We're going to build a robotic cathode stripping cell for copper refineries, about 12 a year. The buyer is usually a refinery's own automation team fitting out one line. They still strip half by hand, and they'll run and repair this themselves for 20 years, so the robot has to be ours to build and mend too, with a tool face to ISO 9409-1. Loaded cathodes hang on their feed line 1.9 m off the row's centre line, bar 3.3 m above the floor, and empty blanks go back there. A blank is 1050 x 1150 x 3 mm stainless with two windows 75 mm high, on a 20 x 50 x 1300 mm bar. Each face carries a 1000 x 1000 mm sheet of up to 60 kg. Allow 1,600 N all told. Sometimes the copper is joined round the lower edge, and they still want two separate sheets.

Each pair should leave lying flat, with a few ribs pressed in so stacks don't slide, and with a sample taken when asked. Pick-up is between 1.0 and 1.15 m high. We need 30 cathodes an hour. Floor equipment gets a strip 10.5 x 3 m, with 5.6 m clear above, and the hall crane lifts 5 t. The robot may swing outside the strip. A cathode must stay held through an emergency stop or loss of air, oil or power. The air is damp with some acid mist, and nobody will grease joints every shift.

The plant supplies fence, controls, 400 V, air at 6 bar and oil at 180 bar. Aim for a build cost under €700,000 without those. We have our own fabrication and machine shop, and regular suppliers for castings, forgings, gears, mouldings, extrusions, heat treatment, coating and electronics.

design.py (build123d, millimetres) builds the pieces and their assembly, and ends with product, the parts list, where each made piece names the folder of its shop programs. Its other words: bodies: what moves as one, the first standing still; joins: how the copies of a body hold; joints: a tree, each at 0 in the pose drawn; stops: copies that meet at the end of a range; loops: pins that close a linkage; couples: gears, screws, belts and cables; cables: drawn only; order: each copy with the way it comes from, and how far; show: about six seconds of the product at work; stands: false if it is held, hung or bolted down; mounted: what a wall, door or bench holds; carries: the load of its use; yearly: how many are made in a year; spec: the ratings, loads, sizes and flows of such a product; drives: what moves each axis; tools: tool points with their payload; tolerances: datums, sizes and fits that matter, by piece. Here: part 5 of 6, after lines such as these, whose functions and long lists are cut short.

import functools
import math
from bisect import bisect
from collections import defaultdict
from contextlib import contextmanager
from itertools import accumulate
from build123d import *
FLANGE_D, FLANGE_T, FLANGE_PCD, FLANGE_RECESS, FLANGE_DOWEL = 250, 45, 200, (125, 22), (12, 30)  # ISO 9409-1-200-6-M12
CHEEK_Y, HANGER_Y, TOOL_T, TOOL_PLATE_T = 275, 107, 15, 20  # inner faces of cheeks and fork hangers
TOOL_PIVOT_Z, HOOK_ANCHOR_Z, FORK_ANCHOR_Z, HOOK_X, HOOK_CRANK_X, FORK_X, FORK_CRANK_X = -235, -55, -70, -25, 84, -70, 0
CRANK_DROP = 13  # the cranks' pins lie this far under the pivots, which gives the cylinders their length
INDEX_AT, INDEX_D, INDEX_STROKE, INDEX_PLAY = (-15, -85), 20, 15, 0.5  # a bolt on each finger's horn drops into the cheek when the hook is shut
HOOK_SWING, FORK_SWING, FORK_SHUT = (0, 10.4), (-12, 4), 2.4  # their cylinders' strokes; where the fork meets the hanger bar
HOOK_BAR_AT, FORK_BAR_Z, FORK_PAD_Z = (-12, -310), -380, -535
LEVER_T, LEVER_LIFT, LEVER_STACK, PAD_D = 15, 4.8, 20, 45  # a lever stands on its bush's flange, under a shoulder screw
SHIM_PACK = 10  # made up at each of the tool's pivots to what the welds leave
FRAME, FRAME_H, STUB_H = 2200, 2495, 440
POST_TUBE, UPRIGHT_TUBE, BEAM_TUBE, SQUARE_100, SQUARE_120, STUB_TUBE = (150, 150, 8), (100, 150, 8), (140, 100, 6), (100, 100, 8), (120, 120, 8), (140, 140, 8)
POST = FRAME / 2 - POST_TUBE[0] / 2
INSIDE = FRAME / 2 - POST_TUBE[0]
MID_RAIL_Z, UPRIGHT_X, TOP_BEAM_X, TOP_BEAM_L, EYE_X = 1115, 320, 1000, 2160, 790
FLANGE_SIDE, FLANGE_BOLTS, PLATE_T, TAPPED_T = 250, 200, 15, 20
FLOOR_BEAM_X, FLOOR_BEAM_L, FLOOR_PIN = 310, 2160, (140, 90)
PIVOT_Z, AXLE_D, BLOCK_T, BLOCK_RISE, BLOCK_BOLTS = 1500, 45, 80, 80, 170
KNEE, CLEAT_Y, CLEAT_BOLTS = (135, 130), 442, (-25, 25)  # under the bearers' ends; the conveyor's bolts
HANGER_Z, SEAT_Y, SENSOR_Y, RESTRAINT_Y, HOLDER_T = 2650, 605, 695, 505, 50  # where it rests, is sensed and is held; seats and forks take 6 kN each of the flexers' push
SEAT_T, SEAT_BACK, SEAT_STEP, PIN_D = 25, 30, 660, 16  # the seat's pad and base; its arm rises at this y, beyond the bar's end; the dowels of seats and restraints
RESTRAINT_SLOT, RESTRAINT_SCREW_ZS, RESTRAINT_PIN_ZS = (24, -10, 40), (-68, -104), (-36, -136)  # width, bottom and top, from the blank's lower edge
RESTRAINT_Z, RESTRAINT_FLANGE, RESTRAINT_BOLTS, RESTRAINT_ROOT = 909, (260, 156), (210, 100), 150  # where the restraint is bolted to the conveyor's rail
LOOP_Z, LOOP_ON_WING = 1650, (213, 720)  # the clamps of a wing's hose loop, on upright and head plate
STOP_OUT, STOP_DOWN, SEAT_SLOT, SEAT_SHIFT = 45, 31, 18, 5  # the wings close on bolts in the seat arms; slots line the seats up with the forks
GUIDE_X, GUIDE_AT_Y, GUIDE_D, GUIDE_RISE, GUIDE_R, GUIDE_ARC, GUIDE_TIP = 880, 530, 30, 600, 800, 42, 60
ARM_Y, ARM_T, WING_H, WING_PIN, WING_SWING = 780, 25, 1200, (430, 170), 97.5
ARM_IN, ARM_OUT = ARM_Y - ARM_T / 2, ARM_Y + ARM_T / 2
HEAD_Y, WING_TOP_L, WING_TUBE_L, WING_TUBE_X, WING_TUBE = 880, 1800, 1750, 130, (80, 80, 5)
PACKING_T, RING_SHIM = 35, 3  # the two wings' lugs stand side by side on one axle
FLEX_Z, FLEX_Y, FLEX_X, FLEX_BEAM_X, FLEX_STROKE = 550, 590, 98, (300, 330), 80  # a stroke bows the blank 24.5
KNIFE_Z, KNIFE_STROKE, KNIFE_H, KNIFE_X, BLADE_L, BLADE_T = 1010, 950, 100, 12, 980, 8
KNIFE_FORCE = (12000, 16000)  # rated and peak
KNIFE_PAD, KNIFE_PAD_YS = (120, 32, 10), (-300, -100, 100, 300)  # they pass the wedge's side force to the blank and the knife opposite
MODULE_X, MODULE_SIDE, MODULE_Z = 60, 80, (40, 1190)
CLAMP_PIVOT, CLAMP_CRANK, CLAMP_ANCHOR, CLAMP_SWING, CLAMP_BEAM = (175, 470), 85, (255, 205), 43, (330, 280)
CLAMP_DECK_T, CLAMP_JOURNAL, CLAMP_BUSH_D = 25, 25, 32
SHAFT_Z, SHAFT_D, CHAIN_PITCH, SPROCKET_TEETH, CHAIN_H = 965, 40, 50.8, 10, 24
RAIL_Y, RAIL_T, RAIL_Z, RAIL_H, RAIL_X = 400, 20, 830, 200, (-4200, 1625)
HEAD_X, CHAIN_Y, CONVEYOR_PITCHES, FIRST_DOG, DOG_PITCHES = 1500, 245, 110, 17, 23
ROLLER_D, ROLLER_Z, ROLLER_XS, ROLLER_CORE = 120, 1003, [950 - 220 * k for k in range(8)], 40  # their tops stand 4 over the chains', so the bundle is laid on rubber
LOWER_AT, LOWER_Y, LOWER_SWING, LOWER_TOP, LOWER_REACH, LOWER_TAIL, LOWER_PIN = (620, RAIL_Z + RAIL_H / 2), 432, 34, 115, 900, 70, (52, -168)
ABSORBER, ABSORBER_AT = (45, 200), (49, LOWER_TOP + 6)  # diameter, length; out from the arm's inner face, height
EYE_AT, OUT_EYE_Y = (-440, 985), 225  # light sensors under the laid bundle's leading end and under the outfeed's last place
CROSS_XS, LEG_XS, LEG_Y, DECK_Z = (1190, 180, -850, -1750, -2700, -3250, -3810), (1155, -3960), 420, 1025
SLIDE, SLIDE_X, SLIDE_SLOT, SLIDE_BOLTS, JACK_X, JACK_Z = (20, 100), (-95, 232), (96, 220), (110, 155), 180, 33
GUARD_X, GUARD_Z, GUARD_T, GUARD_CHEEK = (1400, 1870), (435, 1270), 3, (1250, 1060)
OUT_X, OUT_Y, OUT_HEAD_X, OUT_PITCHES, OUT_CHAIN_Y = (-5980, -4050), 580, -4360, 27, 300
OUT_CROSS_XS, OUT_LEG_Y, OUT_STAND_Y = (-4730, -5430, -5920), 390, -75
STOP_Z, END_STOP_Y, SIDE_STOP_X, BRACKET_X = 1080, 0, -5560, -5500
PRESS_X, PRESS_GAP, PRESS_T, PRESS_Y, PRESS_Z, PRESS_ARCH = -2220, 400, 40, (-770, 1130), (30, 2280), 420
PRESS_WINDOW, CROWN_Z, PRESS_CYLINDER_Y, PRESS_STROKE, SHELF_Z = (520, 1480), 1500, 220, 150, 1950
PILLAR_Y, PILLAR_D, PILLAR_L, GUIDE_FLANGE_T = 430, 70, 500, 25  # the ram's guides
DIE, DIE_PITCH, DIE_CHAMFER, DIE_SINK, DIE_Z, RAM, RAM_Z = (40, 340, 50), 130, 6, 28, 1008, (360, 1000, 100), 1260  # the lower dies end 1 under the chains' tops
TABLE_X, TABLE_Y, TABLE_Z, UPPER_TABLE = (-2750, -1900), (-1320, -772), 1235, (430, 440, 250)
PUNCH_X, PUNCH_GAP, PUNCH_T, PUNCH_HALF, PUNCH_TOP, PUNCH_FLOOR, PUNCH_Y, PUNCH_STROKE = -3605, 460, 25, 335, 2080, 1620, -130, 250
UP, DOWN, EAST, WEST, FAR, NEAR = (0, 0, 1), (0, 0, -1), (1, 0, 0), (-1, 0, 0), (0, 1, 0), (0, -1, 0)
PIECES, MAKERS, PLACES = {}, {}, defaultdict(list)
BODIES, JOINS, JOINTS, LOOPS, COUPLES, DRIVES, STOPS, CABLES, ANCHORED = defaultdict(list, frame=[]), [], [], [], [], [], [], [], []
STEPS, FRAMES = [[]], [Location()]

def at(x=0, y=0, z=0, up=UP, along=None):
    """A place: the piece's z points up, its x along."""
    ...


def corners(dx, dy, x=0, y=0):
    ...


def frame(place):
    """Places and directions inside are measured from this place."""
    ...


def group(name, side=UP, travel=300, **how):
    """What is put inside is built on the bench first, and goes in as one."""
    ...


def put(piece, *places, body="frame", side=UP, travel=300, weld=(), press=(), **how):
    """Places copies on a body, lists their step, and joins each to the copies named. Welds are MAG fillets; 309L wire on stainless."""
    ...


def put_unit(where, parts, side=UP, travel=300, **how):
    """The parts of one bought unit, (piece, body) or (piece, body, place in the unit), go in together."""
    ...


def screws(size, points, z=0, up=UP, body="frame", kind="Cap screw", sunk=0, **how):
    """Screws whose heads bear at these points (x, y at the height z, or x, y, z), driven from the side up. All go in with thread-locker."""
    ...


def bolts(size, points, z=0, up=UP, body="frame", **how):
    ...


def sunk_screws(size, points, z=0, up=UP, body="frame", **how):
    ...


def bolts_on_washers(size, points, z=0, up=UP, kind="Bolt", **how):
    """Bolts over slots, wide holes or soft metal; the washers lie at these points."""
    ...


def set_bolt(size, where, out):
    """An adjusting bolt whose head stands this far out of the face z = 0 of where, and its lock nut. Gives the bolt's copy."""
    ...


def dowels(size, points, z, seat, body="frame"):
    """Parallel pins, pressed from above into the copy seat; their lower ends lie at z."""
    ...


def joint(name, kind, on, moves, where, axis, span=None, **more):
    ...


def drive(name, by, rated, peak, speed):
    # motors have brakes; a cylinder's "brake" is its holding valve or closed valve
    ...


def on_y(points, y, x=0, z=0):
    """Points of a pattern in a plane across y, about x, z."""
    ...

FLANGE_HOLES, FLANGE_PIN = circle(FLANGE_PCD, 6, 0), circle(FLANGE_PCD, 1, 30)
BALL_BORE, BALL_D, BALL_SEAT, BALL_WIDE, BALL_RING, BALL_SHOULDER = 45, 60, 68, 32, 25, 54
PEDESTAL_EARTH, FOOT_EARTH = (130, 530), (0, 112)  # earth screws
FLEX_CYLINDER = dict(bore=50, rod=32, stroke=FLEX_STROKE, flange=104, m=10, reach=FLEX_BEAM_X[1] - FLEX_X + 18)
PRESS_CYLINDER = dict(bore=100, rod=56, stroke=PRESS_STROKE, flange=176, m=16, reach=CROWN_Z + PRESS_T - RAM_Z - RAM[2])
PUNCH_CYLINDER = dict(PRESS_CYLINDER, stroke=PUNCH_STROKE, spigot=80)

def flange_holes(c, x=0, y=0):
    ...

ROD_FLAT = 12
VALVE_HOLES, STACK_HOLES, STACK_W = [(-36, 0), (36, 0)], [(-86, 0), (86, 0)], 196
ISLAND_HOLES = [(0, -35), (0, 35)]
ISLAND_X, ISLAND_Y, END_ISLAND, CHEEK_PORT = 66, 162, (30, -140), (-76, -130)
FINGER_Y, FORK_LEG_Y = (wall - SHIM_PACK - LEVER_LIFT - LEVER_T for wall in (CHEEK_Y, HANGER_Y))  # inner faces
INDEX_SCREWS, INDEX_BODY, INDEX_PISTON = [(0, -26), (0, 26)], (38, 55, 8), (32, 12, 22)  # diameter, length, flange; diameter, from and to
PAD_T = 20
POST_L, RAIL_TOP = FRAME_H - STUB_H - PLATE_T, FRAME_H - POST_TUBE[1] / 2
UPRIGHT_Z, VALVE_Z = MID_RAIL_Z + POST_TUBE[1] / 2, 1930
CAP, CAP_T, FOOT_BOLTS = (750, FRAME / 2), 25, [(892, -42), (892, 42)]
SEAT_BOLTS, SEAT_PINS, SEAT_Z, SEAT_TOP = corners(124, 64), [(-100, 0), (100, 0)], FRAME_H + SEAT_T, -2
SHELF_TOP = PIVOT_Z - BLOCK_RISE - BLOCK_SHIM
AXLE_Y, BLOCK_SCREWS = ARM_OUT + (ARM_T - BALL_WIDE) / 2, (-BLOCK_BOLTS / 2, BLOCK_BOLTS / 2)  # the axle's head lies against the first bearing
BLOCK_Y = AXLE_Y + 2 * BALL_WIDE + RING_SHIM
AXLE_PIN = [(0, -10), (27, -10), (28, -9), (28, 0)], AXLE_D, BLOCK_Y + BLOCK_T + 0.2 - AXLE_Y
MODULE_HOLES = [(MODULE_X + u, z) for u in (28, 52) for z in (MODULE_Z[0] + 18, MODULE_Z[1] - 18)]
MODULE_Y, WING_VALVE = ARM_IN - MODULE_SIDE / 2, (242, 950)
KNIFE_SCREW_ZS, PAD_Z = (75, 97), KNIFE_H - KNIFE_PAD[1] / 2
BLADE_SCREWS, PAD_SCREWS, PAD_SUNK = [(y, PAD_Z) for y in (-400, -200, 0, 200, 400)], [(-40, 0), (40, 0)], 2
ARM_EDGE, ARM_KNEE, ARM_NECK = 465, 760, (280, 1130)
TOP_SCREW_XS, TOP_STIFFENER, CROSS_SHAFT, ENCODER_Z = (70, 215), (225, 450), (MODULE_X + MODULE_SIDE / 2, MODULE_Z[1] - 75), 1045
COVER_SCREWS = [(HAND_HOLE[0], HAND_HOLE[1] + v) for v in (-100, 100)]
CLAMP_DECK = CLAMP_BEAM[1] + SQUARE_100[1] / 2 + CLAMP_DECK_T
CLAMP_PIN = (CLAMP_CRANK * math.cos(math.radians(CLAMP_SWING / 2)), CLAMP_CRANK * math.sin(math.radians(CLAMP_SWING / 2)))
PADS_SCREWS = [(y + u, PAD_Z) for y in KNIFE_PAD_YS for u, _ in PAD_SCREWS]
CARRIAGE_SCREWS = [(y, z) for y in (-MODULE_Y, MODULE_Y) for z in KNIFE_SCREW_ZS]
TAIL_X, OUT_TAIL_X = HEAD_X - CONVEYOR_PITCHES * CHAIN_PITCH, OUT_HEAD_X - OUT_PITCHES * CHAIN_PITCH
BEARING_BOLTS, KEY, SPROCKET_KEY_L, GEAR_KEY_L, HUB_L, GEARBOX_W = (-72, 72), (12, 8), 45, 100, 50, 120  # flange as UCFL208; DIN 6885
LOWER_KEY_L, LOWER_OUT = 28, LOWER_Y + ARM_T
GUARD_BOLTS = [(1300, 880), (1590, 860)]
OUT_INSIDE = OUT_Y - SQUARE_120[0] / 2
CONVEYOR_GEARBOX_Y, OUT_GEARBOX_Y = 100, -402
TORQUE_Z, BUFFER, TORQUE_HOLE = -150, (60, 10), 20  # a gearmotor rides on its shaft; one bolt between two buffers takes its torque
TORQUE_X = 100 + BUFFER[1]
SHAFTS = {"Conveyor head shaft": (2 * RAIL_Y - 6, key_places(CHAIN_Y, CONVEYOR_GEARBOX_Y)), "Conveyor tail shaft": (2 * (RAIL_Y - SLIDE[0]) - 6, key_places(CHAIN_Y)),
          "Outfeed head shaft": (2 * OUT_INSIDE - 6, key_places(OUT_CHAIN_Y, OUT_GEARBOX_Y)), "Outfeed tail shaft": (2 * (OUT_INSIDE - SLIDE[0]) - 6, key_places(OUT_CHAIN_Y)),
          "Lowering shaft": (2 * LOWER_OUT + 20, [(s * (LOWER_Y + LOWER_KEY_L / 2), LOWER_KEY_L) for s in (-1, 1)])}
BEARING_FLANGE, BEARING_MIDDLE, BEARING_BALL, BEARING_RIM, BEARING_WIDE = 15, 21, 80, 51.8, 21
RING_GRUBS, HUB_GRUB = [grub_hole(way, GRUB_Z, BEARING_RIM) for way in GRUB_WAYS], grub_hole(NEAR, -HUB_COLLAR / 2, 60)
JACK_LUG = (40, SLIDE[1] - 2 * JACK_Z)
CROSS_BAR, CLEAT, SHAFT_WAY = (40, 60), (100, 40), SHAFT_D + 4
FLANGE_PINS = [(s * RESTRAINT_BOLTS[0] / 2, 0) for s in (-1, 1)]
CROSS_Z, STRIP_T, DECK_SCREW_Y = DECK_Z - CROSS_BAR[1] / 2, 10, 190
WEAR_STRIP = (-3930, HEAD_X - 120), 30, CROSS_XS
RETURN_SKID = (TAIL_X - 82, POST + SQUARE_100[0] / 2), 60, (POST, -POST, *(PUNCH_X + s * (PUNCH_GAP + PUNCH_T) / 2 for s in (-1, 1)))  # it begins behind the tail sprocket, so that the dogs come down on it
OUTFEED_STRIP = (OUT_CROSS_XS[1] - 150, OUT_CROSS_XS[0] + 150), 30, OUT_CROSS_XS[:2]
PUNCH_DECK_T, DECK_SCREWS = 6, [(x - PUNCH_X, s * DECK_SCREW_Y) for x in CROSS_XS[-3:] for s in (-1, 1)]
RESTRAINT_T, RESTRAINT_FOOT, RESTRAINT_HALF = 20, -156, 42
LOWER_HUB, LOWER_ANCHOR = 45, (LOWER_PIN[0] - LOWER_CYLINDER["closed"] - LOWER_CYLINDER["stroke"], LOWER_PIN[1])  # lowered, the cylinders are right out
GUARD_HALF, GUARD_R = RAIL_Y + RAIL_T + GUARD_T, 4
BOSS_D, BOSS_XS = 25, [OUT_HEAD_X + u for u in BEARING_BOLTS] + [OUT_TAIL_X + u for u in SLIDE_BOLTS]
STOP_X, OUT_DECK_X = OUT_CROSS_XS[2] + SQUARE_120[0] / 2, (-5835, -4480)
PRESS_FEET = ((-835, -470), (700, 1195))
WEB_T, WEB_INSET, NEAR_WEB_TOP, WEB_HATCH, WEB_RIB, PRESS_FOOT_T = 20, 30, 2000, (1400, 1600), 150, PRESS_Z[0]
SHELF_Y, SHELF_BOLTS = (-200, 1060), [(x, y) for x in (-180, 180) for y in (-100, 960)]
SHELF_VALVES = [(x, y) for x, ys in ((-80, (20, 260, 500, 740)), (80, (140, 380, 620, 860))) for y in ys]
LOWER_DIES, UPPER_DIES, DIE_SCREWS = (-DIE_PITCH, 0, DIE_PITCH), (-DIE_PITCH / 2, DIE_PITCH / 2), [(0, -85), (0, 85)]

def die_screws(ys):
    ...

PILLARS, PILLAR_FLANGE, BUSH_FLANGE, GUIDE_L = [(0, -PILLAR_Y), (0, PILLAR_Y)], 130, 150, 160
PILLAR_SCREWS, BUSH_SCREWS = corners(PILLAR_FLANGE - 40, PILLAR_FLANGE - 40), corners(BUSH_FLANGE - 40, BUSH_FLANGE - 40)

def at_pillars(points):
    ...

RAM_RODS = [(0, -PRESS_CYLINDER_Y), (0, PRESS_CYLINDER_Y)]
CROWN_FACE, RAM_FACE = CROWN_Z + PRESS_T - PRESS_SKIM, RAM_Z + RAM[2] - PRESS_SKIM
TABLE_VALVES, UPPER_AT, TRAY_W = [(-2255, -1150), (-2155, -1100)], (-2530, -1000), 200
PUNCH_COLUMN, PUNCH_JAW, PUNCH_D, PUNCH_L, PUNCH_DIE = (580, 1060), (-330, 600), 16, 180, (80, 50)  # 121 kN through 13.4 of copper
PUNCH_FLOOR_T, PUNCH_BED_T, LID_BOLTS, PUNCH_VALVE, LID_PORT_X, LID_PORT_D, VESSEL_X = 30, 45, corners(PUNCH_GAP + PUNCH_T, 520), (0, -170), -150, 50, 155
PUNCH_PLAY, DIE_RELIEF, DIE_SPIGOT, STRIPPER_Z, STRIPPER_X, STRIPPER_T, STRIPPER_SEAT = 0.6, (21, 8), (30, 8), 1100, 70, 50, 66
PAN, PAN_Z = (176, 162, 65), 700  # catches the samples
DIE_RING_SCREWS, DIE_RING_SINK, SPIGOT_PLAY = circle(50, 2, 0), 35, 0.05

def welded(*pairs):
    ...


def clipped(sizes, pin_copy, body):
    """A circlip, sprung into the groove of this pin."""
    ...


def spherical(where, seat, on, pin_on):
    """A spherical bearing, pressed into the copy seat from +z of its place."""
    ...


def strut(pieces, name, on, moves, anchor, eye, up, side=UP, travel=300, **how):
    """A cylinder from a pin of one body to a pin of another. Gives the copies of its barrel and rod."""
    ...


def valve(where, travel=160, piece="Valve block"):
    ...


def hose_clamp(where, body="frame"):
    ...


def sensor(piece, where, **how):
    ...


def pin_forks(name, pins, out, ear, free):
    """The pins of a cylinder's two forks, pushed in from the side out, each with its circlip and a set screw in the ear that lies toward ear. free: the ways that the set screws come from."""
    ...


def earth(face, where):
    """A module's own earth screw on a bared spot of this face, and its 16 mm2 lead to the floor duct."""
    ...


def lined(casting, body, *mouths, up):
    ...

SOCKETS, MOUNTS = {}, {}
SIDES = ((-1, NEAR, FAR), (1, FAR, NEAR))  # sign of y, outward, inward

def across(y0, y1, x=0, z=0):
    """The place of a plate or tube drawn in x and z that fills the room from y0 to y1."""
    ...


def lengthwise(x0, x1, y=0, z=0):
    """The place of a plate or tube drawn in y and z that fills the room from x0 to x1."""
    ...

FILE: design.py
def lever(piece, wall, x, body):
    """A pair of bushed levers inside two walls at y = +-wall. Gives their copies."""
    face = wall - SHIM_PACK
    levers = put(piece, *[across(s * (face - LEVER_LIFT), s * (face - LEVER_LIFT - LEVER_T), x, TOOL_PIVOT_Z) for s in (-1, 1)], body=body)
    for (s, out, inward), one in zip(SIDES, levers):
        put("Lever bush", at(x, s * face, TOOL_PIVOT_Z, up=inward), body=body, side=out, travel=30, press=[one])
    return levers


def shimmed_pivot(x, y, z, side):
    inward = (0, -math.copysign(1, y), 0)
    put("Shim pack", at(x, y, z, up=inward), body="flange", side=side, travel=150)
    put("Long shoulder screw", at(x, y, z, up=inward), body="flange", side=inward, travel=55)


def tool_cylinder(name, moves, s, wall, x, anchor_z):
    """An air cylinder from the pad on a wall down to a lever's crank."""
    inward, crank = (0, -s, 0), wall - SHIM_PACK - LEVER_LIFT - LEVER_T
    parts = strut("Tool", name, "flange", moves, (x, s * (crank - 10.1), anchor_z), (x, s * (crank - 10.1), TOOL_PIVOT_Z - CRANK_DROP), NEAR, EAST, 150)
    shimmed_pivot(x, s * (wall - LEVER_STACK), anchor_z, EAST)
    put("Shoulder screw", at(x, s * crank, TOOL_PIVOT_Z - CRANK_DROP, up=inward), body=moves, side=inward, travel=45)
    return parts


LOCKS = ("near lock", "far lock")


def build_tool():
    with group("tool frame", DOWN, 150):
        top = put("Tool plate", at(z=-TOOL_PLATE_T), body="flange")
        cheeks = put("Tool cheek", *[across(s * CHEEK_Y, s * (CHEEK_Y + TOOL_T)) for s in (-1, 1)], body="flange", side=DOWN, weld=top)
        hangers = put("Fork hanger", *[across(s * HANGER_Y, s * (HANGER_Y + TOOL_T)) for s in (-1, 1)], body="flange", side=DOWN, weld=top)
        for wall, x, y, z in ((cheeks[0], HOOK_CRANK_X, -CHEEK_Y, HOOK_ANCHOR_Z), (cheeks[1], HOOK_CRANK_X, CHEEK_Y, HOOK_ANCHOR_Z), (hangers[0], FORK_CRANK_X, -HANGER_Y, FORK_ANCHOR_Z)):
            put("Anchor pad", across(y, y - math.copysign(LEVER_STACK, y), x, z), body="flange", side=EAST, travel=120, weld=[wall])
        put("Centring ring", at(), body="flange", travel=40, press=top)
        dowels(FLANGE_DOWEL, FLANGE_PIN, 2 - TOOL_PLATE_T, top, "flange")
    screws((12, 40), FLANGE_HOLES, -TOOL_PLATE_T, DOWN, "flange", travel=320)
    with group("fork", DOWN, 150):
        legs = lever("Fork leg", HANGER_Y, FORK_X, "fork")
        put("Fork bar", across(-FORK_LEG_Y, FORK_LEG_Y, FORK_X, FORK_BAR_Z), body="fork", side=EAST, travel=60, weld=legs)
        for s, leg in zip((-1, 1), legs):
            middle = s * (FORK_LEG_Y + LEVER_T / 2)
            put("Fork pad", across(middle - PAD_T / 2, middle + PAD_T / 2, FORK_X, FORK_PAD_Z), body="fork", side=DOWN, travel=30, weld=[leg])
    with group("hook", path=[(0, 0, -60), (300, 0, 0)]):
        fingers = lever("Hook finger", CHEEK_Y, HOOK_X, "hook")
        put("Hook bar", across(-FINGER_Y, FINGER_Y, *HOOK_BAR_AT), body="hook", side=EAST, travel=150, weld=fingers)
    for s in (-1, 1):
        shimmed_pivot(HOOK_X, s * CHEEK_Y, TOOL_PIVOT_Z, WEST)
        shimmed_pivot(FORK_X, s * HANGER_Y, TOOL_PIVOT_Z, WEST)
    # The cathode's 163 kg act 0.95 m under the hook's pivot: 232 Nm at the 1.5 m/s2 that the arm is held to, 1085 Nm in a stop of 7 m/s2, and the shut fork adds 118.
    # The two bolts take all of it, 4 kN each in such a stop, with or without air; the cylinders only swing the empty hook.
    for name, (s, _, inward) in zip(LOCKS, SIDES):
        with frame(at(INDEX_AT[0], s * FINGER_Y, INDEX_AT[1], up=inward)):
            MOUNTS[name] = FRAMES[-1]
            drive(name, put_unit(at(), [("Index body", "hook"), ("Index bolt", name)], travel=50), 350, 420, 150)
            screws((6, 20), INDEX_SCREWS, INDEX_BODY[2], body="hook")
            joint(name, "slide", "hook", name, (0, 0, 0), UP, (0, INDEX_STROKE))
    joint("hook", "hinge", "flange", "hook", (HOOK_X, 0, TOOL_PIVOT_Z), NEAR, HOOK_SWING, after=dict.fromkeys(LOCKS, INDEX_STROKE))
    joint("fork", "hinge", "flange", "fork", (FORK_X, 0, TOOL_PIVOT_Z), NEAR, FORK_SWING)
    near, _ = [tool_cylinder(f"{side} hook", "hook", s, CHEEK_Y, HOOK_CRANK_X, HOOK_ANCHOR_Z) for side, s in (("near", -1), ("far", 1))]
    drive("hook", near, 345, 407, 60)  # two cylinders; one is named
    drive("fork", tool_cylinder("fork", "fork", -1, HANGER_Y, FORK_CRANK_X, FORK_ANCHOR_Z), 98, 118, 60)
    islands = [("Valve island", at(ISLAND_X, y, -TOOL_PLATE_T, up=DOWN, along=FAR), TOOL_PLATE_T, FAR) for y in (-ISLAND_Y, ISLAND_Y)]
    for piece, where, wall, side in (*islands, ("Sensor box", at(END_ISLAND[0], CHEEK_Y + TOOL_T, END_ISLAND[1], up=FAR), TOOL_T, UP)):
        with frame(where):
            put(piece, at(), body="flange", side=side, travel=160)
            screws((8, wall + 10), ISLAND_HOLES, -wall, DOWN, "flange")


# ================================================================ stripping station
def build_side_frame():
    """The near side of the frame. Gives its posts, west and east."""
    xs = (-POST, POST)
    for x in xs:
        stub = put("Stub leg", at(x, -POST))
        ANCHORED.extend(stub + put("Stub anchor", at(x, -POST), side=DOWN, travel=40, weld=stub))
        put("Stub flange", at(x, -POST, STUB_H - TAPPED_T), weld=stub)
    with group(f"side frame {len(PLACES['Post']) // 2 + 1}"):
        posts = put("Post", *[at(x, -POST, STUB_H + PLATE_T) for x in xs])
        for x, post in zip(xs, posts):
            put("Post flange", at(x, -POST, STUB_H), side=DOWN, travel=30, weld=[post])
        mid = put("Mid rail", lengthwise(-INSIDE, INSIDE, -POST, MID_RAIL_Z), side=NEAR, weld=posts)
        top = put("Top rail", lengthwise(-INSIDE, INSIDE, -POST, RAIL_TOP), side=NEAR, weld=posts)
        uprights = put("Upright", *[at(x, -POST, UPRIGHT_Z) for x in (-UPRIGHT_X, UPRIGHT_X)], side=NEAR, weld=mid + top)
        for turn, post in zip((180, 0), posts):
            put("Cap plate", at(0, -POST, FRAME_H) * Rot(0, 0, turn), travel=40, weld=[post, *top])
        put("Seat pad", at(0, -POST, FRAME_H), travel=40, weld=top)
        reach, shelf_z = UPRIGHT_X - UPRIGHT_TUBE[0] / 2, SHELF_TOP - 20
        beam = put("Pivot beam", lengthwise(-reach, reach, -INSIDE - SQUARE_100[0] / 2, shelf_z - SQUARE_100[1] / 2), side=FAR, weld=uprights)
        shelf = put("Pivot shelf", at(z=shelf_z), side=FAR, weld=beam)
        put("Pivot gusset", *[lengthwise(s * 38, s * (38 + PLATE_T), -INSIDE, shelf_z) for s in (-1, 1)], side=FAR, weld=beam + shelf)
    bolts((16, 35), [p for x in xs for p in corners(FLANGE_BOLTS, FLANGE_BOLTS, x, -POST)], STUB_H + PLATE_T)
    put("Eye bolt", at(-EYE_X, -POST, FRAME_H + CAP_T) * Rot(0, 0, 90), at(EYE_X, -POST, FRAME_H + CAP_T), travel=50)
    for x in (-UPRIGHT_X, UPRIGHT_X):
        valve(at(x, -FRAME / 2, VALVE_Z, up=NEAR, along=UP))
        hose_clamp(at(x, -INSIDE, LOOP_Z, up=FAR, along=UP))
    return posts


def fork_bushes(plates, pin_at, body):
    for (s, out, _), seat in zip(SIDES, plates):
        put("Fork bush", across(s * ARM_IN, s * ARM_OUT, *pin_at), body=body, side=out, travel=40, press=[seat])


def build_floor_beam():
    with group(f"floor beam {len(PLACES['Floor beam']) + 1}"):
        beam = put("Floor beam", across(-FLOOR_BEAM_L / 2, FLOOR_BEAM_L / 2, FLOOR_BEAM_X, 20 + SQUARE_120[1] / 2))
        for s, out, _ in SIDES:
            put("Beam cap", at(FLOOR_BEAM_X, s * FLOOR_BEAM_L / 2, 20 + SQUARE_120[1] / 2, up=out), side=out, travel=30, weld=beam)
        ANCHORED.extend(put("Floor foot", *[at(FLOOR_BEAM_X, s * (FLOOR_BEAM_L / 2 - 60)) for s in (-1, 1)], side=DOWN, travel=40, weld=beam))
        fork_bushes(put("Floor lug", *[across(s * ARM_IN, s * ARM_OUT, *FLOOR_PIN) for s in (-1, 1)], side=WEST, travel=60, weld=beam), FLOOR_PIN, "frame")


def build_wing_frame(wing):
    arms = put("Wing arm", *[across(s * ARM_IN, s * ARM_OUT) for s in (-1, 1)], body=wing)
    put("Flexer beam", lengthwise(*FLEX_BEAM_X, 0, FLEX_Z), body=wing, side=EAST, weld=arms)
    beam = put("Clamp beam", across(-ARM_IN, ARM_IN, *CLAMP_BEAM), body=wing, side=EAST, weld=arms)
    deck = put("Clamp deck", at(z=CLAMP_DECK - CLAMP_DECK_T), body=wing, side=WEST, weld=beam)
    put("Anchor pad", *[at(CLAMP_ANCHOR[0], s * CLAMP_ANCHOR[1], CLAMP_DECK) for s in (-1, 1)], body=wing, side=WEST, weld=deck)
    slant = Vector(ARM_NECK[1] - ARM_KNEE, 0, ARM_EDGE - ARM_NECK[0]).normalized()
    for (s, out, _), arm in zip(SIDES, arms):
        put("Arm flange", lengthwise(ARM_EDGE, ARM_EDGE + 12, min(s * ARM_IN, s * (ARM_IN + 100))), body=wing, side=EAST, travel=40, weld=[arm])
        put("Arm rib", at(*(Vector(ARM_EDGE, s * ARM_IN, ARM_KNEE) + slant * (6 - 6 * s)), up=tuple(slant * s), along=out), body=wing, side=EAST, weld=[arm])
        spacer = put("Head spacer", across(s * ARM_OUT, s * HEAD_Y, 160, WING_H - 100), body=wing, side=out, travel=120, weld=[arm])
        put("Head plate", across(s * HEAD_Y, s * (HEAD_Y + PLATE_T)), body=wing, side=out, travel=60, weld=spacer)
    packing = put("Lug packing", across(ARM_OUT, ARM_OUT + PACKING_T), body=wing, side=FAR, travel=140, weld=arms[1:])
    for y, seat, out in ((-ARM_OUT, arms[:1], NEAR), (ARM_OUT + PACKING_T + ARM_T, packing, FAR)):
        lug = put("Wing lug", at(y=y, up=NEAR), body=wing, side=out, travel=140, weld=seat)
        spherical(at(y=y - ARM_T / 2, up=out), *lug, wing, "frame")
    fork_bushes(arms, WING_PIN, wing)
    with group(f"{wing} top", travel=150):
        top, where = put("Wing top", at(z=WING_H), body=wing), (WING_TUBE_X, WING_H + PLATE_T + WING_TUBE[1] / 2)
        bar = put("Wing tube", across(-WING_TUBE_L / 2, WING_TUBE_L / 2, *where), body=wing, travel=60, weld=top)
        stiffener = put("Top stiffener", across(-TOP_STIFFENER[1] / 2, TOP_STIFFENER[1] / 2, TOP_STIFFENER[0], WING_H - WING_TUBE[1] / 2), body=wing, side=DOWN, travel=60, weld=top)
        for s, out, _ in SIDES:
            for seat, half, middle in ((bar, WING_TUBE_L / 2, where), (stiffener, TOP_STIFFENER[1] / 2, (TOP_STIFFENER[0], WING_H - WING_TUBE[1] / 2))):
                put("Wing tube cap", across(s * half, s * (half + 5), *middle), body=wing, side=out, travel=40, weld=seat)
    bolts((12, 40), [(x, y) for x in TOP_SCREW_XS for y in (-ARM_Y, ARM_Y)], WING_H + PLATE_T, body=wing)
    for s, out, _ in SIDES:
        put("Arm cover", across(s * ARM_OUT, s * (ARM_OUT + 3)), body=wing, side=out, travel=40)
        screws((8, 16), on_y(COVER_SCREWS, s * (ARM_OUT + 3)), up=out, body=wing)
        hose_clamp(at(*on_y([LOOP_ON_WING], s * (HEAD_Y + PLATE_T))[0], up=out), wing)

def build_knife(wing, side):
    knife = f"{side} knife"
    modules = [(*part, Pos(0, s * MODULE_Y)) for s in (-1, 1) for part in (("Knife module", wing), ("Knife carriage", knife))]
    module = put_unit(at(), [*modules, ("Knife cross shaft", wing, at(CROSS_SHAFT[0], 0, CROSS_SHAFT[1], up=FAR))], WEST)[:2]
    for s, _, inward in SIDES:
        screws((10, 100), on_y(MODULE_HOLES, s * (MODULE_Y - MODULE_SIDE / 2)), up=inward, body=wing)
        with frame(at(WING_VALVE[0], s * ARM_IN, WING_VALVE[1], up=inward)):
            put("Valve stack", at(), body=wing, travel=160)
            screws((8, 80), STACK_HOLES, 62, body=wing, travel=170)
    with frame(at(KNIFE_X, 0, KNIFE_Z, up=EAST)):
        with group(knife, DOWN, 100):
            put("Knife bar", at(), body=knife)
            put("Knife blade", at(z=-BLADE_T), body=knife, side=DOWN, travel=30)
            sunk_screws((8, 25), BLADE_SCREWS, -BLADE_T, DOWN, knife)
            put("Knife pad", *[at(y, PAD_Z, -KNIFE_PAD[2]) for y in KNIFE_PAD_YS], body=knife, side=DOWN, travel=30)
            sunk_screws((6, 20), PADS_SCREWS, PAD_SUNK - KNIFE_PAD[2], DOWN, knife)
        screws((10, 45), CARRIAGE_SCREWS, 0, DOWN, knife)
    joint(knife, "slide", wing, knife, (MODULE_X, 0, KNIFE_Z), DOWN, (0, KNIFE_STROKE))
    drive(knife, module, *KNIFE_FORCE, 600)  # two modules share the load; one is named


def build_flexer(wing, side):
    flexer, c = f"{side} flexer", FLEX_CYLINDER
    for s in (-1, 1):
        with frame(at(FLEX_BEAM_X[1], s * FLEX_Y, FLEX_Z, up=WEST)):
            cylinder = put_unit(at(), [("Flexer barrel", wing), ("Flexer rod", flexer)], DOWN)
            screws((10, 40), flange_holes(c), -2 * c["m"], DOWN, wing)
    put_unit(at(FLEX_X, 0, FLEX_Z, up=FAR), [("Flexer axle", flexer), ("Flexer roller", f"{side} roller")], WEST, 150)
    for s, out, _ in SIDES:
        bolts((12, 45), [(FLEX_X, s * (FLEX_Y + ROD_FLAT), FLEX_Z)], up=out, body=flexer)
    joint(flexer, "slide", wing, flexer, (FLEX_X, 0, FLEX_Z), WEST, (0, FLEX_STROKE))
    joint(f"{side} roller", "hinge", flexer, f"{side} roller", (FLEX_X, 0, FLEX_Z), FAR)
    drive(flexer, cylinder, 20000, 23500, 120)  # two cylinders at 60 bar; one is named


def build_clamp(wing, name, s):
    """A side clamp, drawn open."""
    pivot, top = (CLAMP_PIVOT[0], s * CLAMP_PIVOT[1], CLAMP_DECK), CLAMP_DECK + LEVER_LIFT + LEVER_T
    anchor, eye = (CLAMP_ANCHOR[0], s * CLAMP_ANCHOR[1]), (pivot[0] + CLAMP_PIN[0], s * (CLAMP_PIVOT[1] - CLAMP_PIN[1]))
    with group(name, WEST):
        arm = put("Clamp lever", at(*pivot[:2], top - LEVER_T / 2, up=(0, 0, s)) * Rot(0, 0, -CLAMP_SWING) * Pos(0, 0, -LEVER_T / 2), body=name)
        put("Clamp bush", at(*pivot), body=name, side=DOWN, travel=30, press=arm)
    cylinder = strut("Clamp", name, wing, name, (*anchor, top + 10.1), (*eye, top + 10.1), UP, UP, 45)
    put("Clamp pivot screw", at(*pivot), body=wing, travel=55)
    put("Shoulder screw", at(*anchor, CLAMP_DECK + LEVER_STACK), body=wing, travel=45)
    put("Shoulder screw", at(*eye, top), body=name, travel=45)
    joint(name, "hinge", wing, name, pivot, (0, 0, s), (0, CLAMP_SWING))
    drive(name, cylinder, 300, 385, 120)  # at 60 bar: 2.7 kN on the sheet's edge


def build_wing(side):
    wing = f"{side} wing"
    with frame(at(z=PIVOT_Z)), group(wing, path=[(300, 0, 0), (0, 0, 1700)]):
        build_wing_frame(wing)
        for name, s in (("left", -1), ("right", 1)):
            build_clamp(wing, f"{side} {name} clamp", s)
        build_knife(wing, side)
        build_flexer(wing, side)
    joint(wing, "hinge", "frame", wing, (0, 0, PIVOT_Z), FAR, (0, WING_SWING))


def build_pivot():
    put("Pivot shim", at(0, -BLOCK_Y - BLOCK_T / 2, SHELF_TOP), travel=30)
    put("Pivot block", across(-BLOCK_Y, -BLOCK_Y - BLOCK_T, 0, PIVOT_Z), travel=150)
    bolts_on_washers((20, 65), [(x, -BLOCK_Y - BLOCK_T / 2) for x in BLOCK_SCREWS], PIVOT_Z - 40)


def build_axle():
    put("Axle shim", at(0, -AXLE_Y - BALL_WIDE, PIVOT_Z, up=NEAR), side=DOWN, travel=120)
    clipped(AXLE_PIN, put("Wing axle", at(0, -AXLE_Y, PIVOT_Z, up=NEAR), side=FAR, travel=170), "frame")
    screws((12, 30), [(0, -BLOCK_Y - BLOCK_T / 2)], PIVOT_Z + AXLE_D / 2 + 29.97, kind="Set screw")


def build_hanger_seat(side):
    seats = len(PLACES["Seat base"])
    with frame(at(0, -POST, SEAT_Z)):
        with group(f"hanger seat {seats + 1}"):
            base = put("Seat base", at())
            arm = put("Seat arm", lengthwise(-HOLDER_T / 2, HOLDER_T / 2, POST, HANGER_Z - SEAT_Z), weld=base)
            put("Hanger cradle", at(0, POST - SEAT_Y, HANGER_Z - SEAT_Z, up=NEAR), side=FAR, travel=40, weld=arm)
            stops = [set_bolt((12, 30), at(s * HOLDER_T / 2, POST - HEAD_Y - PLATE_T / 2, HANGER_Z - STOP_DOWN - SEAT_Z, up=(s, 0, 0)), STOP_OUT - HOLDER_T / 2 - 7.5) for s in (1, -1)]
        bolts_on_washers((16, 50), SEAT_BOLTS, SEAT_T)
        dowels((PIN_D, 2 * SEAT_T), SEAT_PINS, -SEAT_T, base)
    STOPS.append({"joint": f"{side} wing", "at": 0, "between": [f"Head plate-{2 * seats + 1}", *stops[0]]})
    sensor("Seat sensor", at(0, -SENSOR_Y, HANGER_Z + SEAT_BACK))  # 10 from the end of the seated bar


def build_wing_cylinders(side):
    wing = f"{side} wing"
    for (s, out, inward), end in zip(SIDES, ("left", "right")):
        name, pins = f"{side} {end} lift", [(FLOOR_PIN[0], s * ARM_Y, FLOOR_PIN[1]), (WING_PIN[0], s * ARM_Y, PIVOT_Z + WING_PIN[1])]
        cylinder = strut("Wing", name, "frame", wing, *pins, inward, path=[(70, 0, 0), (16, 0, 85), (200, 0, 0)])
        aside = (Vector(pins[1]) - Vector(pins[0])).normalized().rotate(Axis.Y, 90)
        pin_forks(name, pins, out, inward, (-aside, aside))
    drive(wing, cylinder, 5500, 7000, 45)  # two cylinders; one is named


def build_top_beam():
    z = FRAME_H + CAP_T + 12 + BEAM_TUBE[1] / 2
    with group(f"top beam {len(PLACES['Top beam']) + 1}"):
        beam = put("Top beam", across(-TOP_BEAM_L / 2, TOP_BEAM_L / 2, TOP_BEAM_X, z))
        put("Top beam foot", *[at(0, y, FRAME_H + CAP_T) for y in (-POST, POST)], side=DOWN, travel=30, weld=beam)
        for s, out, _ in SIDES:
            put("Top beam cap", across(s * TOP_BEAM_L / 2, s * (TOP_BEAM_L / 2 + 5), TOP_BEAM_X, z), side=out, travel=30, weld=beam)
    bolts((16, 35), [(x, y + v) for y in (-POST, POST) for x, v in FOOT_BOLTS], FRAME_H + CAP_T + 12)


def build_guides(bearer):
    for y in (-GUIDE_AT_Y, GUIDE_AT_Y):
        foot = put("Guide foot", at(GUIDE_X, y, RAIL_Z), travel=60, weld=[bearer])
        put("Sheet guide", at(GUIDE_X, y, RAIL_Z + PLATE_T), side=EAST, weld=foot)


# ================================================================ press and sample punch
def build_press():
    half, wide = PRESS_GAP / 2, PRESS_GAP / 2 + PRESS_T
    feet = [put(piece, at(0, sum(ends) / 2))[0] for piece, ends in zip(("Near press foot", "Far press foot"), PRESS_FEET)]
    ANCHORED.extend(feet)
    sides = put("Press back", lengthwise(-wide, -half), weld=feet) + put("Press front", lengthwise(half, wide), weld=feet)
    web = put("Near web", at(y=PRESS_Y[0] + WEB_INSET + WEB_T, up=NEAR), side=NEAR, weld=sides + feet[:1])
    for z in (WEB_HATCH[0], NEAR_WEB_TOP):
        put("Web rib", at(0, PRESS_Y[0] + WEB_INSET + WEB_T + WEB_RIB / 2, z - WEB_T), travel=1000, weld=sides + web)
    put("Far web", at(y=PRESS_Y[1] - WEB_INSET, up=NEAR), side=FAR, weld=sides + feet[1:])
    bed = put("Press bed", at(z=RAIL_Z - PRESS_T), travel=1600, weld=sides)
    bolster = put("Bolster", at(z=RAIL_Z), travel=1600, weld=bed)
    put("Bolster plate", at(z=DIE_Z - 25), travel=1400, weld=bolster)
    put("Press crown", at(z=CROWN_Z), travel=900, weld=sides)
    put("Shelf cleat", at(half - 20, 0, SHELF_Z - 50), at(20 - half, 0, SHELF_Z - 30, up=DOWN, along=WEST), travel=450)
    welded(*zip(("Shelf cleat-2", "Shelf cleat-1"), sides))
    die(at(z=DIE_Z), LOWER_DIES, "frame")
    for _, y in RAM_RODS:
        cylinder = flanged("Press", PRESS_CYLINDER, (0, y, CROWN_FACE), "ram")
    put("Guide pillar", *[at(*p, RAM_FACE) for p in PILLARS], body="ram", path=[(0, 0, -400), (500, 0, 0)])
    with group("ram", path=[(0, 0, -10), (500, 0, 0)]):
        put("Ram", at(z=RAM_Z), body="ram")
        die(at(z=RAM_Z, up=DOWN), UPPER_DIES, "ram")
    screws((20, 130), RAM_RODS, RAM_Z, DOWN, "ram")
    screws((16, 120), at_pillars(PILLAR_SCREWS), RAM_Z, DOWN, "ram")
    put("Guide bush", *[at(*p, CROWN_FACE) for p in PILLARS], travel=800)  # each finds its place on its pillar before it is screwed down
    screws((16, 60), at_pillars(BUSH_SCREWS), CROWN_FACE + GUIDE_FLANGE_T)
    joint("press", "slide", "frame", "ram", (0, 0, RAM_Z), DOWN, (0, PRESS_STROKE))
    drive("press", cylinder, 220000, 283000, 60)  # two cylinders, kept level by their transducers; one is named
    put("Valve shelf", at(z=SHELF_Z - 30), travel=400)
    bolts((12, 30), SHELF_BOLTS, SHELF_Z - 30 + PLATE_T)
    for p in SHELF_VALVES:
        valve(at(*p, SHELF_Z - 30 + PLATE_T), 400, "Valve block" if p in SHELF_VALVES[::4] else "Switching valve")
    return sides


def die(where, ys, body):
    with frame(where):
        put("Die bar", *[at(y=y, along=FAR) for y in ys], body=body, side=EAST, travel=450)
        screws((12, 40), die_screws(ys), DIE[2] - DIE_SINK, body=body, sunk=DIE[2])


def flanged(pieces, c, where, moves):
    """A cylinder that stands on a plate and pushes down through it."""
    with frame(at(*where, up=DOWN)):
        parts = put_unit(at(), [(f"{pieces} barrel", "frame"), (f"{pieces} rod", moves)], DOWN, 950)
        screws((c["m"], 60), flange_holes(c), -2 * c["m"], DOWN)
    return parts


def build_side_table(sides):
    brackets = []
    for s, side in zip((-1, 1), sides):
        brackets += put("Table bracket", at(PRESS_X + s * (PRESS_GAP + PRESS_T) / 2 - 10, PRESS_Y[0], TABLE_Z, up=EAST), side=NEAR, weld=[side])
    table, top = put("Side table", at(z=TABLE_Z), side=NEAR, weld=brackets), TABLE_Z + PLATE_T
    put("Tray side", *[at(TABLE_X[1] - x, sum(TABLE_Y) / 2, top + 30, up=EAST) for x in (12, TRAY_W)], travel=80, weld=table)
    posts = put("Table post", *[at(*p, top) for p in corners(UPPER_TABLE[0] - 60, UPPER_TABLE[1] - 60, *UPPER_AT)], weld=table)
    put("Upper table", at(*UPPER_AT, TABLE_Z + UPPER_TABLE[2]), side=NEAR, weld=posts)
    for p in TABLE_VALVES:
        valve(at(*p, top), piece="Switching valve")


def build_punch():
    half, reach = PUNCH_GAP / 2, PUNCH_HALF - 30
    foot = put("Punch foot", at(y=sum(PUNCH_COLUMN) / 2))
    ANCHORED.extend(foot)
    sides = put("Punch side", *[lengthwise(s * half, s * (half + PUNCH_T)) for s in (-1, 1)], weld=foot)
    bed = put("Punch bed", at(0, PUNCH_Y, RAIL_Z - PUNCH_BED_T), side=NEAR, travel=400, weld=sides)
    stool = put("Die stool", at(0, PUNCH_Y, RAIL_Z), travel=200, weld=bed)
    put("Die seat", at(0, PUNCH_Y, DIE_Z - 25), travel=100, weld=stool)
    floor = put("Punch floor", at(z=PUNCH_FLOOR), travel=500, weld=sides)
    posts = put("Stripper post", *[at(x, PUNCH_Y, STRIPPER_Z + STRIPPER_T) for x in (-STRIPPER_X, STRIPPER_X)], side=NEAR, weld=floor)
    put("Stripper plate", at(0, PUNCH_Y, STRIPPER_Z), side=NEAR, weld=posts)
    shelf = put("Sample shelf", at(0, PUNCH_Y, PAN_Z - 6), side=NEAR, travel=400, weld=sides)
    JOINS.append([*put("Sample pan", at(0, PUNCH_Y, PAN_Z), path=[(0, 0, PAN[2] + 5), (0, -400, 0)]), *shelf, "rests"])
    for s, out, _ in SIDES:
        put("Punch front", across(s * reach, s * (reach + 10), 0, (PUNCH_FLOOR + PUNCH_TOP) / 2 - 1), side=out, travel=650, weld=sides)
    cylinder = flanged("Punch", PUNCH_CYLINDER, (0, PUNCH_Y, PUNCH_FLOOR + PUNCH_FLOOR_T), "punch")
    put("Sample punch", at(0, PUNCH_Y, PUNCH_FLOOR + PUNCH_FLOOR_T - PUNCH_CYLINDER["reach"], up=DOWN), body="punch", path=[(0, 0, -40), (0, -300, 0)])
    joint("punch", "slide", "frame", "punch", (0, PUNCH_Y, PUNCH_FLOOR), DOWN, (0, PUNCH_STROKE))
    drive("punch", cylinder, 110000, 141000, 60)
    put("Punch lid", at(z=PUNCH_TOP), travel=60)
    bolts((10, 35), LID_BOLTS, PUNCH_TOP + PLATE_T)
    lined("Punch lid", "frame", (LID_PORT_X, PUNCH_VALVE[1], PUNCH_TOP + PLATE_T), up=UP)
    valve(at(*PUNCH_VALVE, PUNCH_TOP + PLATE_T))
    put("Shock damper", at(VESSEL_X, PUNCH_VALVE[1], PUNCH_TOP + PLATE_T), travel=30)


# ================================================================ conveyor and outfeed
def build_shaft(piece, body, x, inside, chain_y, how, gearmotor=None, jack=None):
    """A shaft with its keys, sprockets and bearings, and either the gearmotor that rides on it or take-up slides whose jacks bear at x = jack. Gives the copies of the sprockets and of the gearmotor."""
    seat = inside - (SLIDE[0] if jack else 0)
    with frame(at(x, 0, SHAFT_Z)):
        with group(body, **how):
            put(piece, at(), body=body)
            keys, wheels, motor = [y for y, _ in SHAFTS[piece][1]], [], None
            if gearmotor:
                put("Gear key", at(0, keys[2], SHAFT_D / 2 - 5), body=body, travel=20)
            if gearmotor and abs(keys[2]) < chain_y:
                motor = hang_gearmotor(gearmotor, body, keys[2])
            for (s, out, inward), y in zip(SIDES, keys):
                put("Sprocket key", at(0, y, SHAFT_D / 2 - 5), body=body, travel=20)
                wheels += put("Sprocket", at(0, s * chain_y, up=inward, along=(s, 0, 0)), body=body, side=out, travel=inside - chain_y + 50)
                screws((10, 16), [(0, s * (chain_y - 26))], -SHAFT_D / 2 - 16, DOWN, body, "Set screw")
            if gearmotor and not motor:
                motor = hang_gearmotor(gearmotor, body, keys[2])
            for s, out, inward in SIDES:
                with frame(at(0, s * seat, up=inward)):
                    put_unit(at(), [("Bearing inner ring", body), ("Bearing outer ring", "frame"), ("Bearing housing", "frame")], DOWN, 70)
                    grub_screws(RING_GRUBS, 8, body)
                if jack:
                    with group(f"{body} slide {s + 2}", out, 60):
                        slide, lug = put("Take up slide", across(s * seat, s * inside)), (JACK_X, s * (seat - JACK_LUG[0] / 2), JACK_Z)
                        put("Jack lug", at(*lug, up=EAST), side=inward, travel=30, weld=slide)
                        set_bolt((16, 150), at(*lug, up=WEST), 150 - (jack - x - JACK_X))
                    bearing_bolts(s, seat)
        for s, _, inward in SIDES:
            if jack:
                bolts_on_washers((14, 40), [(u, s * seat, 0) for u in SLIDE_BOLTS], up=inward, travel=85)
            else:
                bearing_bolts(s, seat)
        joint(body, "hinge", "frame", body, (0, 0, 0), NEAR)
    return wheels, motor


def bearing_bolts(s, seat):
    bolts((14, 30), [(u, s * (seat - BEARING_FLANGE), 0) for u in BEARING_BOLTS], up=(0, -s, 0), travel=32)


def grub_screws(holes, length, body):
    for mouth, wall, into in holes:
        screws((8, length), [tuple(Vector(mouth) + Vector(into) * (wall - length))], up=tuple(-Vector(into)), body=body, kind="Set screw")


def hang_gearmotor(kind, body, y):
    with frame(at(0, y + GEARBOX_W / 2, up=NEAR)):
        parts = put_unit(at(), [(f"{kind} gearmotor", "frame"), (f"{kind} gear hub", body)], DOWN if y > 0 else UP, 420)
        grub_screws([HUB_GRUB], 10, body)
    return parts


def screw_strips(piece, sizes, z, chain_y, length, **how):
    """A strip under each chain."""
    ends, _, xs = sizes
    put(piece, *[at(ends[0], y, z + STRIP_T / 2, up=EAST, along=UP) for y in (-chain_y, chain_y)], **how)
    sunk_screws((6, length), [(x, y) for x in xs for y in (-chain_y, chain_y)], z + STRIP_T)


def build_chains(kind, name, xs, jack, inside, chain_y, gearbox_y, side, rating):
    head, motor = build_shaft(f"{kind} head shaft", name, xs[0], inside, chain_y, dict(side=side, travel=520), kind)
    tail, _ = build_shaft(f"{kind} tail shaft", f"{name} tail", xs[1], inside, chain_y, dict(path=[(-25, 0, 0), (0, 0, 200), (-30, 0, 0), (0, 0, 320)]), jack=jack)
    with frame(at(xs[0] + TORQUE_X, gearbox_y, SHAFT_Z + TORQUE_Z, up=EAST)):
        put("Torque buffer", at(z=-BUFFER[1]), side=NEAR, travel=200)
        put("Torque buffer", at(z=PLATE_T), travel=30)
        put("Large washer", at(z=PLATE_T + BUFFER[1]), travel=30)
        bolts((12, 60), [(0, 0)], PLATE_T + BUFFER[1] + 3)
    strands = put(f"{kind} chain", *[at(xs[0], y, SHAFT_Z, up=NEAR) for y in (-chain_y, chain_y)], in_place="threaded")
    COUPLES.extend({"follows": f"{name} tail", "drive": name, "between": wheels, "belt": strand} for strand, *wheels in zip(strands, tail, head))
    drive(name, motor, rating, 2 * rating, 348)


def build_outfeed():
    places = [(OUT_CROSS_XS[2], y) for y in (-OUT_LEG_Y, OUT_LEG_Y)]
    feet = put("Leg foot", *[at(*p) for p in places])
    legs = [put("Outfeed leg", at(*p, 20), weld=[foot])[0] for p, foot in zip(places, feet)]
    posts = put("Stand post", *[at(x, OUT_STAND_Y) for x in OUT_CROSS_XS[:2]])
    put("Stand tie", at(OUT_CROSS_XS[1] + SQUARE_120[0] / 2, OUT_STAND_Y, SQUARE_120[1] / 2, up=EAST), side=NEAR, weld=posts)
    ANCHORED.extend(feet + posts)
    earth(at(*places[1], 20), FOOT_EARTH)
    crosses = put("Outfeed cross", *[across(-OUT_INSIDE, OUT_INSIDE, x, SHAFT_Z) for x in OUT_CROSS_XS])
    welded(*zip(crosses, posts), *((crosses[2], leg) for leg in legs))
    sides = put("Outfeed side", *[at(OUT_X[0], s * OUT_Y, SHAFT_Z, up=EAST, along=inward) for s, _, inward in SIDES], weld=crosses)
    for (s, _, inward), side in zip(SIDES, sides):
        put("Beam cap", at(OUT_X[0], s * OUT_Y, SHAFT_Z, up=WEST), side=WEST, travel=30, weld=[side])
        put("Thread boss", *[at(x, s * OUT_INSIDE, SHAFT_Z, up=inward) for x in BOSS_XS], side=inward, travel=30, weld=[side])
    put("Motor bracket", at(OUT_HEAD_X + TORQUE_X, 0, SHAFT_Z, up=EAST), weld=sides[:1])
    screw_strips("Outfeed strip", OUTFEED_STRIP, DECK_Z, OUT_CHAIN_Y, 20, travel=60)
    put("End stop", at(STOP_X, END_STOP_Y, STOP_Z, up=EAST), weld=crosses[2:])
    for (s, _, _), side in zip(SIDES, sides):
        put("Side stop", across(s * (OUT_INSIDE + 12), s * (OUT_INSIDE + 24), SIDE_STOP_X, DECK_Z), weld=[side])
    put("Sensor bracket", at(BRACKET_X, -OUT_Y - SQUARE_120[0] / 2, SHAFT_Z, up=EAST), side=NEAR, travel=60, weld=sides[:1])
    sensor("Bundle sensor", at(OUT_CROSS_XS[1] - SQUARE_120[0] / 2, OUT_EYE_Y, EYE_AT[1], up=WEST, along=NEAR), path=[(0, 0, 80), (0, 500, 0)])  # holds the conveyor until the bundle at the end stop has been taken off
    build_chains("Outfeed", "outfeed", (OUT_HEAD_X, OUT_TAIL_X), OUT_CROSS_XS[1] - SQUARE_120[0] / 2, OUT_INSIDE, OUT_CHAIN_Y, OUT_GEARBOX_Y, DOWN, 245)
    deck = put("Outfeed deck", at(z=DECK_Z), travel=100, weld=crosses[:2])
    put("Outfeed rail", *[lengthwise(*OUT_DECK_X, y, DECK_Z + 20.5) for y in (-135, 135)], travel=60, weld=deck)


LOWER_VALVE = (POST, 0, RAIL_Z - SQUARE_100[1])  # under the east bearer


def build_restraint():
    """The near one of the two holders of the blank's lower edge."""
    face, behind = -RAIL_Y - RAIL_T, -RESTRAINT_Y - RESTRAINT_T
    with group(f"restraint {len(PLACES['Restraint arm']) + 1}", path=[(0, -30, 0), (0, 0, 1800)]):
        flange = put("Restraint flange", across(face, face - TAPPED_T, 0, RESTRAINT_Z))
        spacer = put("Restraint spacer", across(face - TAPPED_T, behind, 0, RESTRAINT_Z), side=NEAR, travel=100, weld=flange)
        arm = put("Restraint arm", across(behind, behind - ARM_T, 0, PIVOT_Z), side=NEAR, travel=40, weld=spacer)
        with frame(at(0, -RESTRAINT_Y, PIVOT_Z, up=NEAR)):
            put("Restraint fork", at(), side=DOWN, travel=40)
            sunk_screws((12, 40), [(0, z) for z in RESTRAINT_SCREW_ZS], up=DOWN)
            dowels((PIN_D, 40), [(0, z) for z in RESTRAINT_PIN_ZS], 1, arm)
    with frame(at(0, face, RESTRAINT_Z, up=NEAR)):
        bolts((20, 40), corners(*RESTRAINT_BOLTS), TAPPED_T)
        dowels((PIN_D, 40), FLANGE_PINS, -RAIL_T, flange)


def build_lowering_shaft():
    with frame(at(LOWER_AT[0], 0, LOWER_AT[1])):
        bearings = [at(0, s * RAIL_Y, up=inward, along=DOWN) for s, _, inward in SIDES]
        for where in bearings:
            with frame(where):
                put_unit(at(), [("Bearing inner ring", "lowering"), ("Bearing outer ring", "frame"), ("Bearing housing", "frame")], path=[(0, 0, 100), (-1800, 0, 0)])
                bolts((14, 30), [(u, 0) for u in BEARING_BOLTS], BEARING_FLANGE, path=[(0, 0, 85), (-1800, 0, 0)])
        put("Lowering shaft", at(up=EAST, along=DOWN), body="lowering", side=NEAR, travel=1700)
        for where in bearings:
            with frame(where):
                grub_screws(RING_GRUBS, 8, "lowering")


def build_lowering_arms(lugs):
    body, middle, key_seat = "lowering", LOWER_Y + ARM_T / 2, SHAFT_D / 2 - 5
    with frame(at(LOWER_AT[0], 0, LOWER_AT[1])):
        for (s, out, _), lug, (y, _), end in zip(SIDES, lugs, SHAFTS["Lowering shaft"][1], ("near", "far")):
            put("Fork bush", across(s * LOWER_Y, s * LOWER_OUT, *LOWER_ANCHOR), side=out, travel=40, press=[lug])
            put("Lowering key", at(key_seat, y, up=EAST, along=DOWN), body=body, side=EAST, travel=20)
            with group(f"{end} lowering arm", path=[(0, s * 40, 0), (0, 0, 1800)]):
                arm = put("Lowering arm", across(s * LOWER_Y, s * LOWER_OUT), body=body)
                put("Absorber lug", at(LOWER_TAIL + TAPPED_T * (s < 0), s * LOWER_Y, up=(s, 0, 0), along=out), body=body, side=EAST, travel=40, weld=arm)
                put("Fork bush", across(s * LOWER_Y, s * LOWER_OUT, *LOWER_PIN), body=body, side=out, travel=40, press=arm)
                put("Sheet absorber", at(LOWER_TAIL, s * (LOWER_Y + ABSORBER_AT[0]), ABSORBER_AT[1], up=WEST), body=body, side=WEST, travel=30)
            screws((10, 20), [(key_seat + KEY[1] + 20, s * middle, 0)], up=EAST, body=body, kind="Set screw")  # bears on the key
            name, pins = f"{end} lowering", on_y([LOWER_ANCHOR, LOWER_PIN], s * middle)
            cylinder = strut("Lowering", name, "frame", body, *pins, FAR, DOWN, 100)
            pin_forks(name, pins, out, FAR, (DOWN, DOWN))
        joint(body, "hinge", "frame", body, (0, 0, 0), FAR, (0, LOWER_SWING))
    drive(body, cylinder, 2100, 2560, 45)  # two cylinders pull; one is named
    valve(at(*LOWER_VALVE, up=DOWN, along=FAR))

def build_conveyor():
    """It is bolted together in the row, so that station, press, punch and conveyor travel and are changed one by one."""
    for y in (-LEG_Y, LEG_Y):
        foot = put("Leg foot", at(LEG_XS[1], y), side=WEST if y > 0 else NEAR)
        legs = put("Front leg", at(LEG_XS[0], y), side=EAST) + put("Conveyor leg", at(LEG_XS[1], y, 20), side=(0, y / LEG_Y, 0), weld=foot)
        for x, leg in zip(LEG_XS, legs):
            put("Leg cap", at(x, y, RAIL_Z - PLATE_T, along=(y / LEG_Y, 0, 0)), travel=40, weld=[leg])
        ANCHORED.extend(foot + legs[:1])
    earth(at(LEG_XS[1], LEG_Y, 20), FOOT_EARTH)
    screw_strips("Return skid", RETURN_SKID, RAIL_Z, CHAIN_Y, 20, side=EAST, travel=5400)
    feet, lugs = (*LEG_XS, POST, -POST), []
    with group("conveyor frame", path=[(0, 0, 110), (5600, 0, 0)]):
        rails = put("Conveyor rail", *[across(s * RAIL_Y, s * (RAIL_Y + RAIL_T), RAIL_X[0], RAIL_Z) for s in (-1, 1)])
        put("Drive plate", at(HEAD_X + TORQUE_X, 0, SHAFT_Z, up=EAST), side=EAST, travel=60, weld=rails)
        for (s, out, _), rail in zip(SIDES, rails):
            put("Rail cleat", *[at(x, 0, RAIL_Z, along=(s, 0, 0)) for x in feet], side=out, travel=60, weld=[rail])
            anchor = (LOWER_AT[0] + LOWER_ANCHOR[0], LOWER_AT[1] + LOWER_ANCHOR[1])
            packing = put("Lowering packing", across(s * (RAIL_Y + RAIL_T), s * LOWER_Y, *anchor), side=out, travel=40, weld=[rail])
            lugs += put("Lowering lug", across(s * LOWER_Y, s * LOWER_OUT, *anchor), side=out, travel=40, weld=packing)
    bolts((12, 35), [(x + u, s * CLEAT_Y) for x in feet for u in CLEAT_BOLTS for s in (-1, 1)], RAIL_Z + TAPPED_T)
    put("Cross member", *[across(-RAIL_Y, RAIL_Y, x, CROSS_Z) for x in CROSS_XS[:-1]], travel=150)
    put("Cross member", across(-RAIL_Y, RAIL_Y, CROSS_XS[-1], CROSS_Z), path=[(0, 0, 150), (0, -1000, 0)])
    build_lowering_shaft()
    for k, x in enumerate(ROLLER_XS, 1):
        put_unit(at(x, 0, ROLLER_Z, up=FAR), [("Carrying axle", "frame"), ("Carrying roller", f"roller {k}")], travel=150)
        joint(f"roller {k}", "hinge", "frame", f"roller {k}", (x, 0, ROLLER_Z), NEAR)
    for s, out, _ in SIDES:
        bolts((16, 45), [(x, s * (RAIL_Y + RAIL_T), CROSS_Z) for x in CROSS_XS], up=out)
        bolts((12, 40), [(x, s * (RAIL_Y + RAIL_T), ROLLER_Z) for x in ROLLER_XS], up=out)
        sensor("Bundle sensor", at(EYE_AT[0], s * (RAIL_Y + RAIL_T), EYE_AT[1], up=out, along=(-s, 0, 0)))  # the dogs start only when both see the bundle lying flat
    both_halves(build_restraint)
    build_lowering_arms(lugs)
    screw_strips("Wear strip", WEAR_STRIP, DECK_Z, CHAIN_Y, 20, side=EAST, travel=5700)
    with frame(at(PUNCH_X)):
        put("Punch deck", at(z=DECK_Z), path=[(0, 0, 20), (0, -900, 0)])
        sunk_screws((6, 20), DECK_SCREWS, DECK_Z + PUNCH_DECK_T)
        with frame(at(0, PUNCH_Y, DIE_Z)):
            put("Die ring", at(), path=[(0, 0, 38), (300, 0, 0), (0, 0, 100)])
            screws((8, 30), DIE_RING_SCREWS, PUNCH_DIE[1] - DIE_RING_SINK, travel=170)
        put("Punch bush", at(0, PUNCH_Y, STRIPPER_Z), path=[(0, 0, STRIPPER_T + 10), (0, -300, 0)], press=["Stripper plate-1"])
    build_chains("Conveyor", "conveyor", (HEAD_X, TAIL_X), CROSS_XS[-1] - CROSS_BAR[0] / 2, RAIL_Y, CHAIN_Y, CONVEYOR_GEARBOX_Y, UP, 360)
    with group("drive guard", travel=700):
        guard = put("Drive guard", at())
        put("Guard end", at(GUARD_X[1], 0, sum(GUARD_Z) / 2, up=EAST), side=EAST, travel=30, weld=guard)
    for s, out, _ in SIDES:
        bolts((10, 16), on_y(GUARD_BOLTS, s * GUARD_HALF), up=out)


# ================================================================ the cell, in the order of assembly
HALVES = {"east": Rot(0, 0, 0), "west": Rot(0, 0, 180)}


def both_halves(build, named=False):
    """The station is the same when turned half round."""
    out = []
    for side, turn in HALVES.items():
        with frame(turn):
            out.append(build(side) if named else build())
    return out
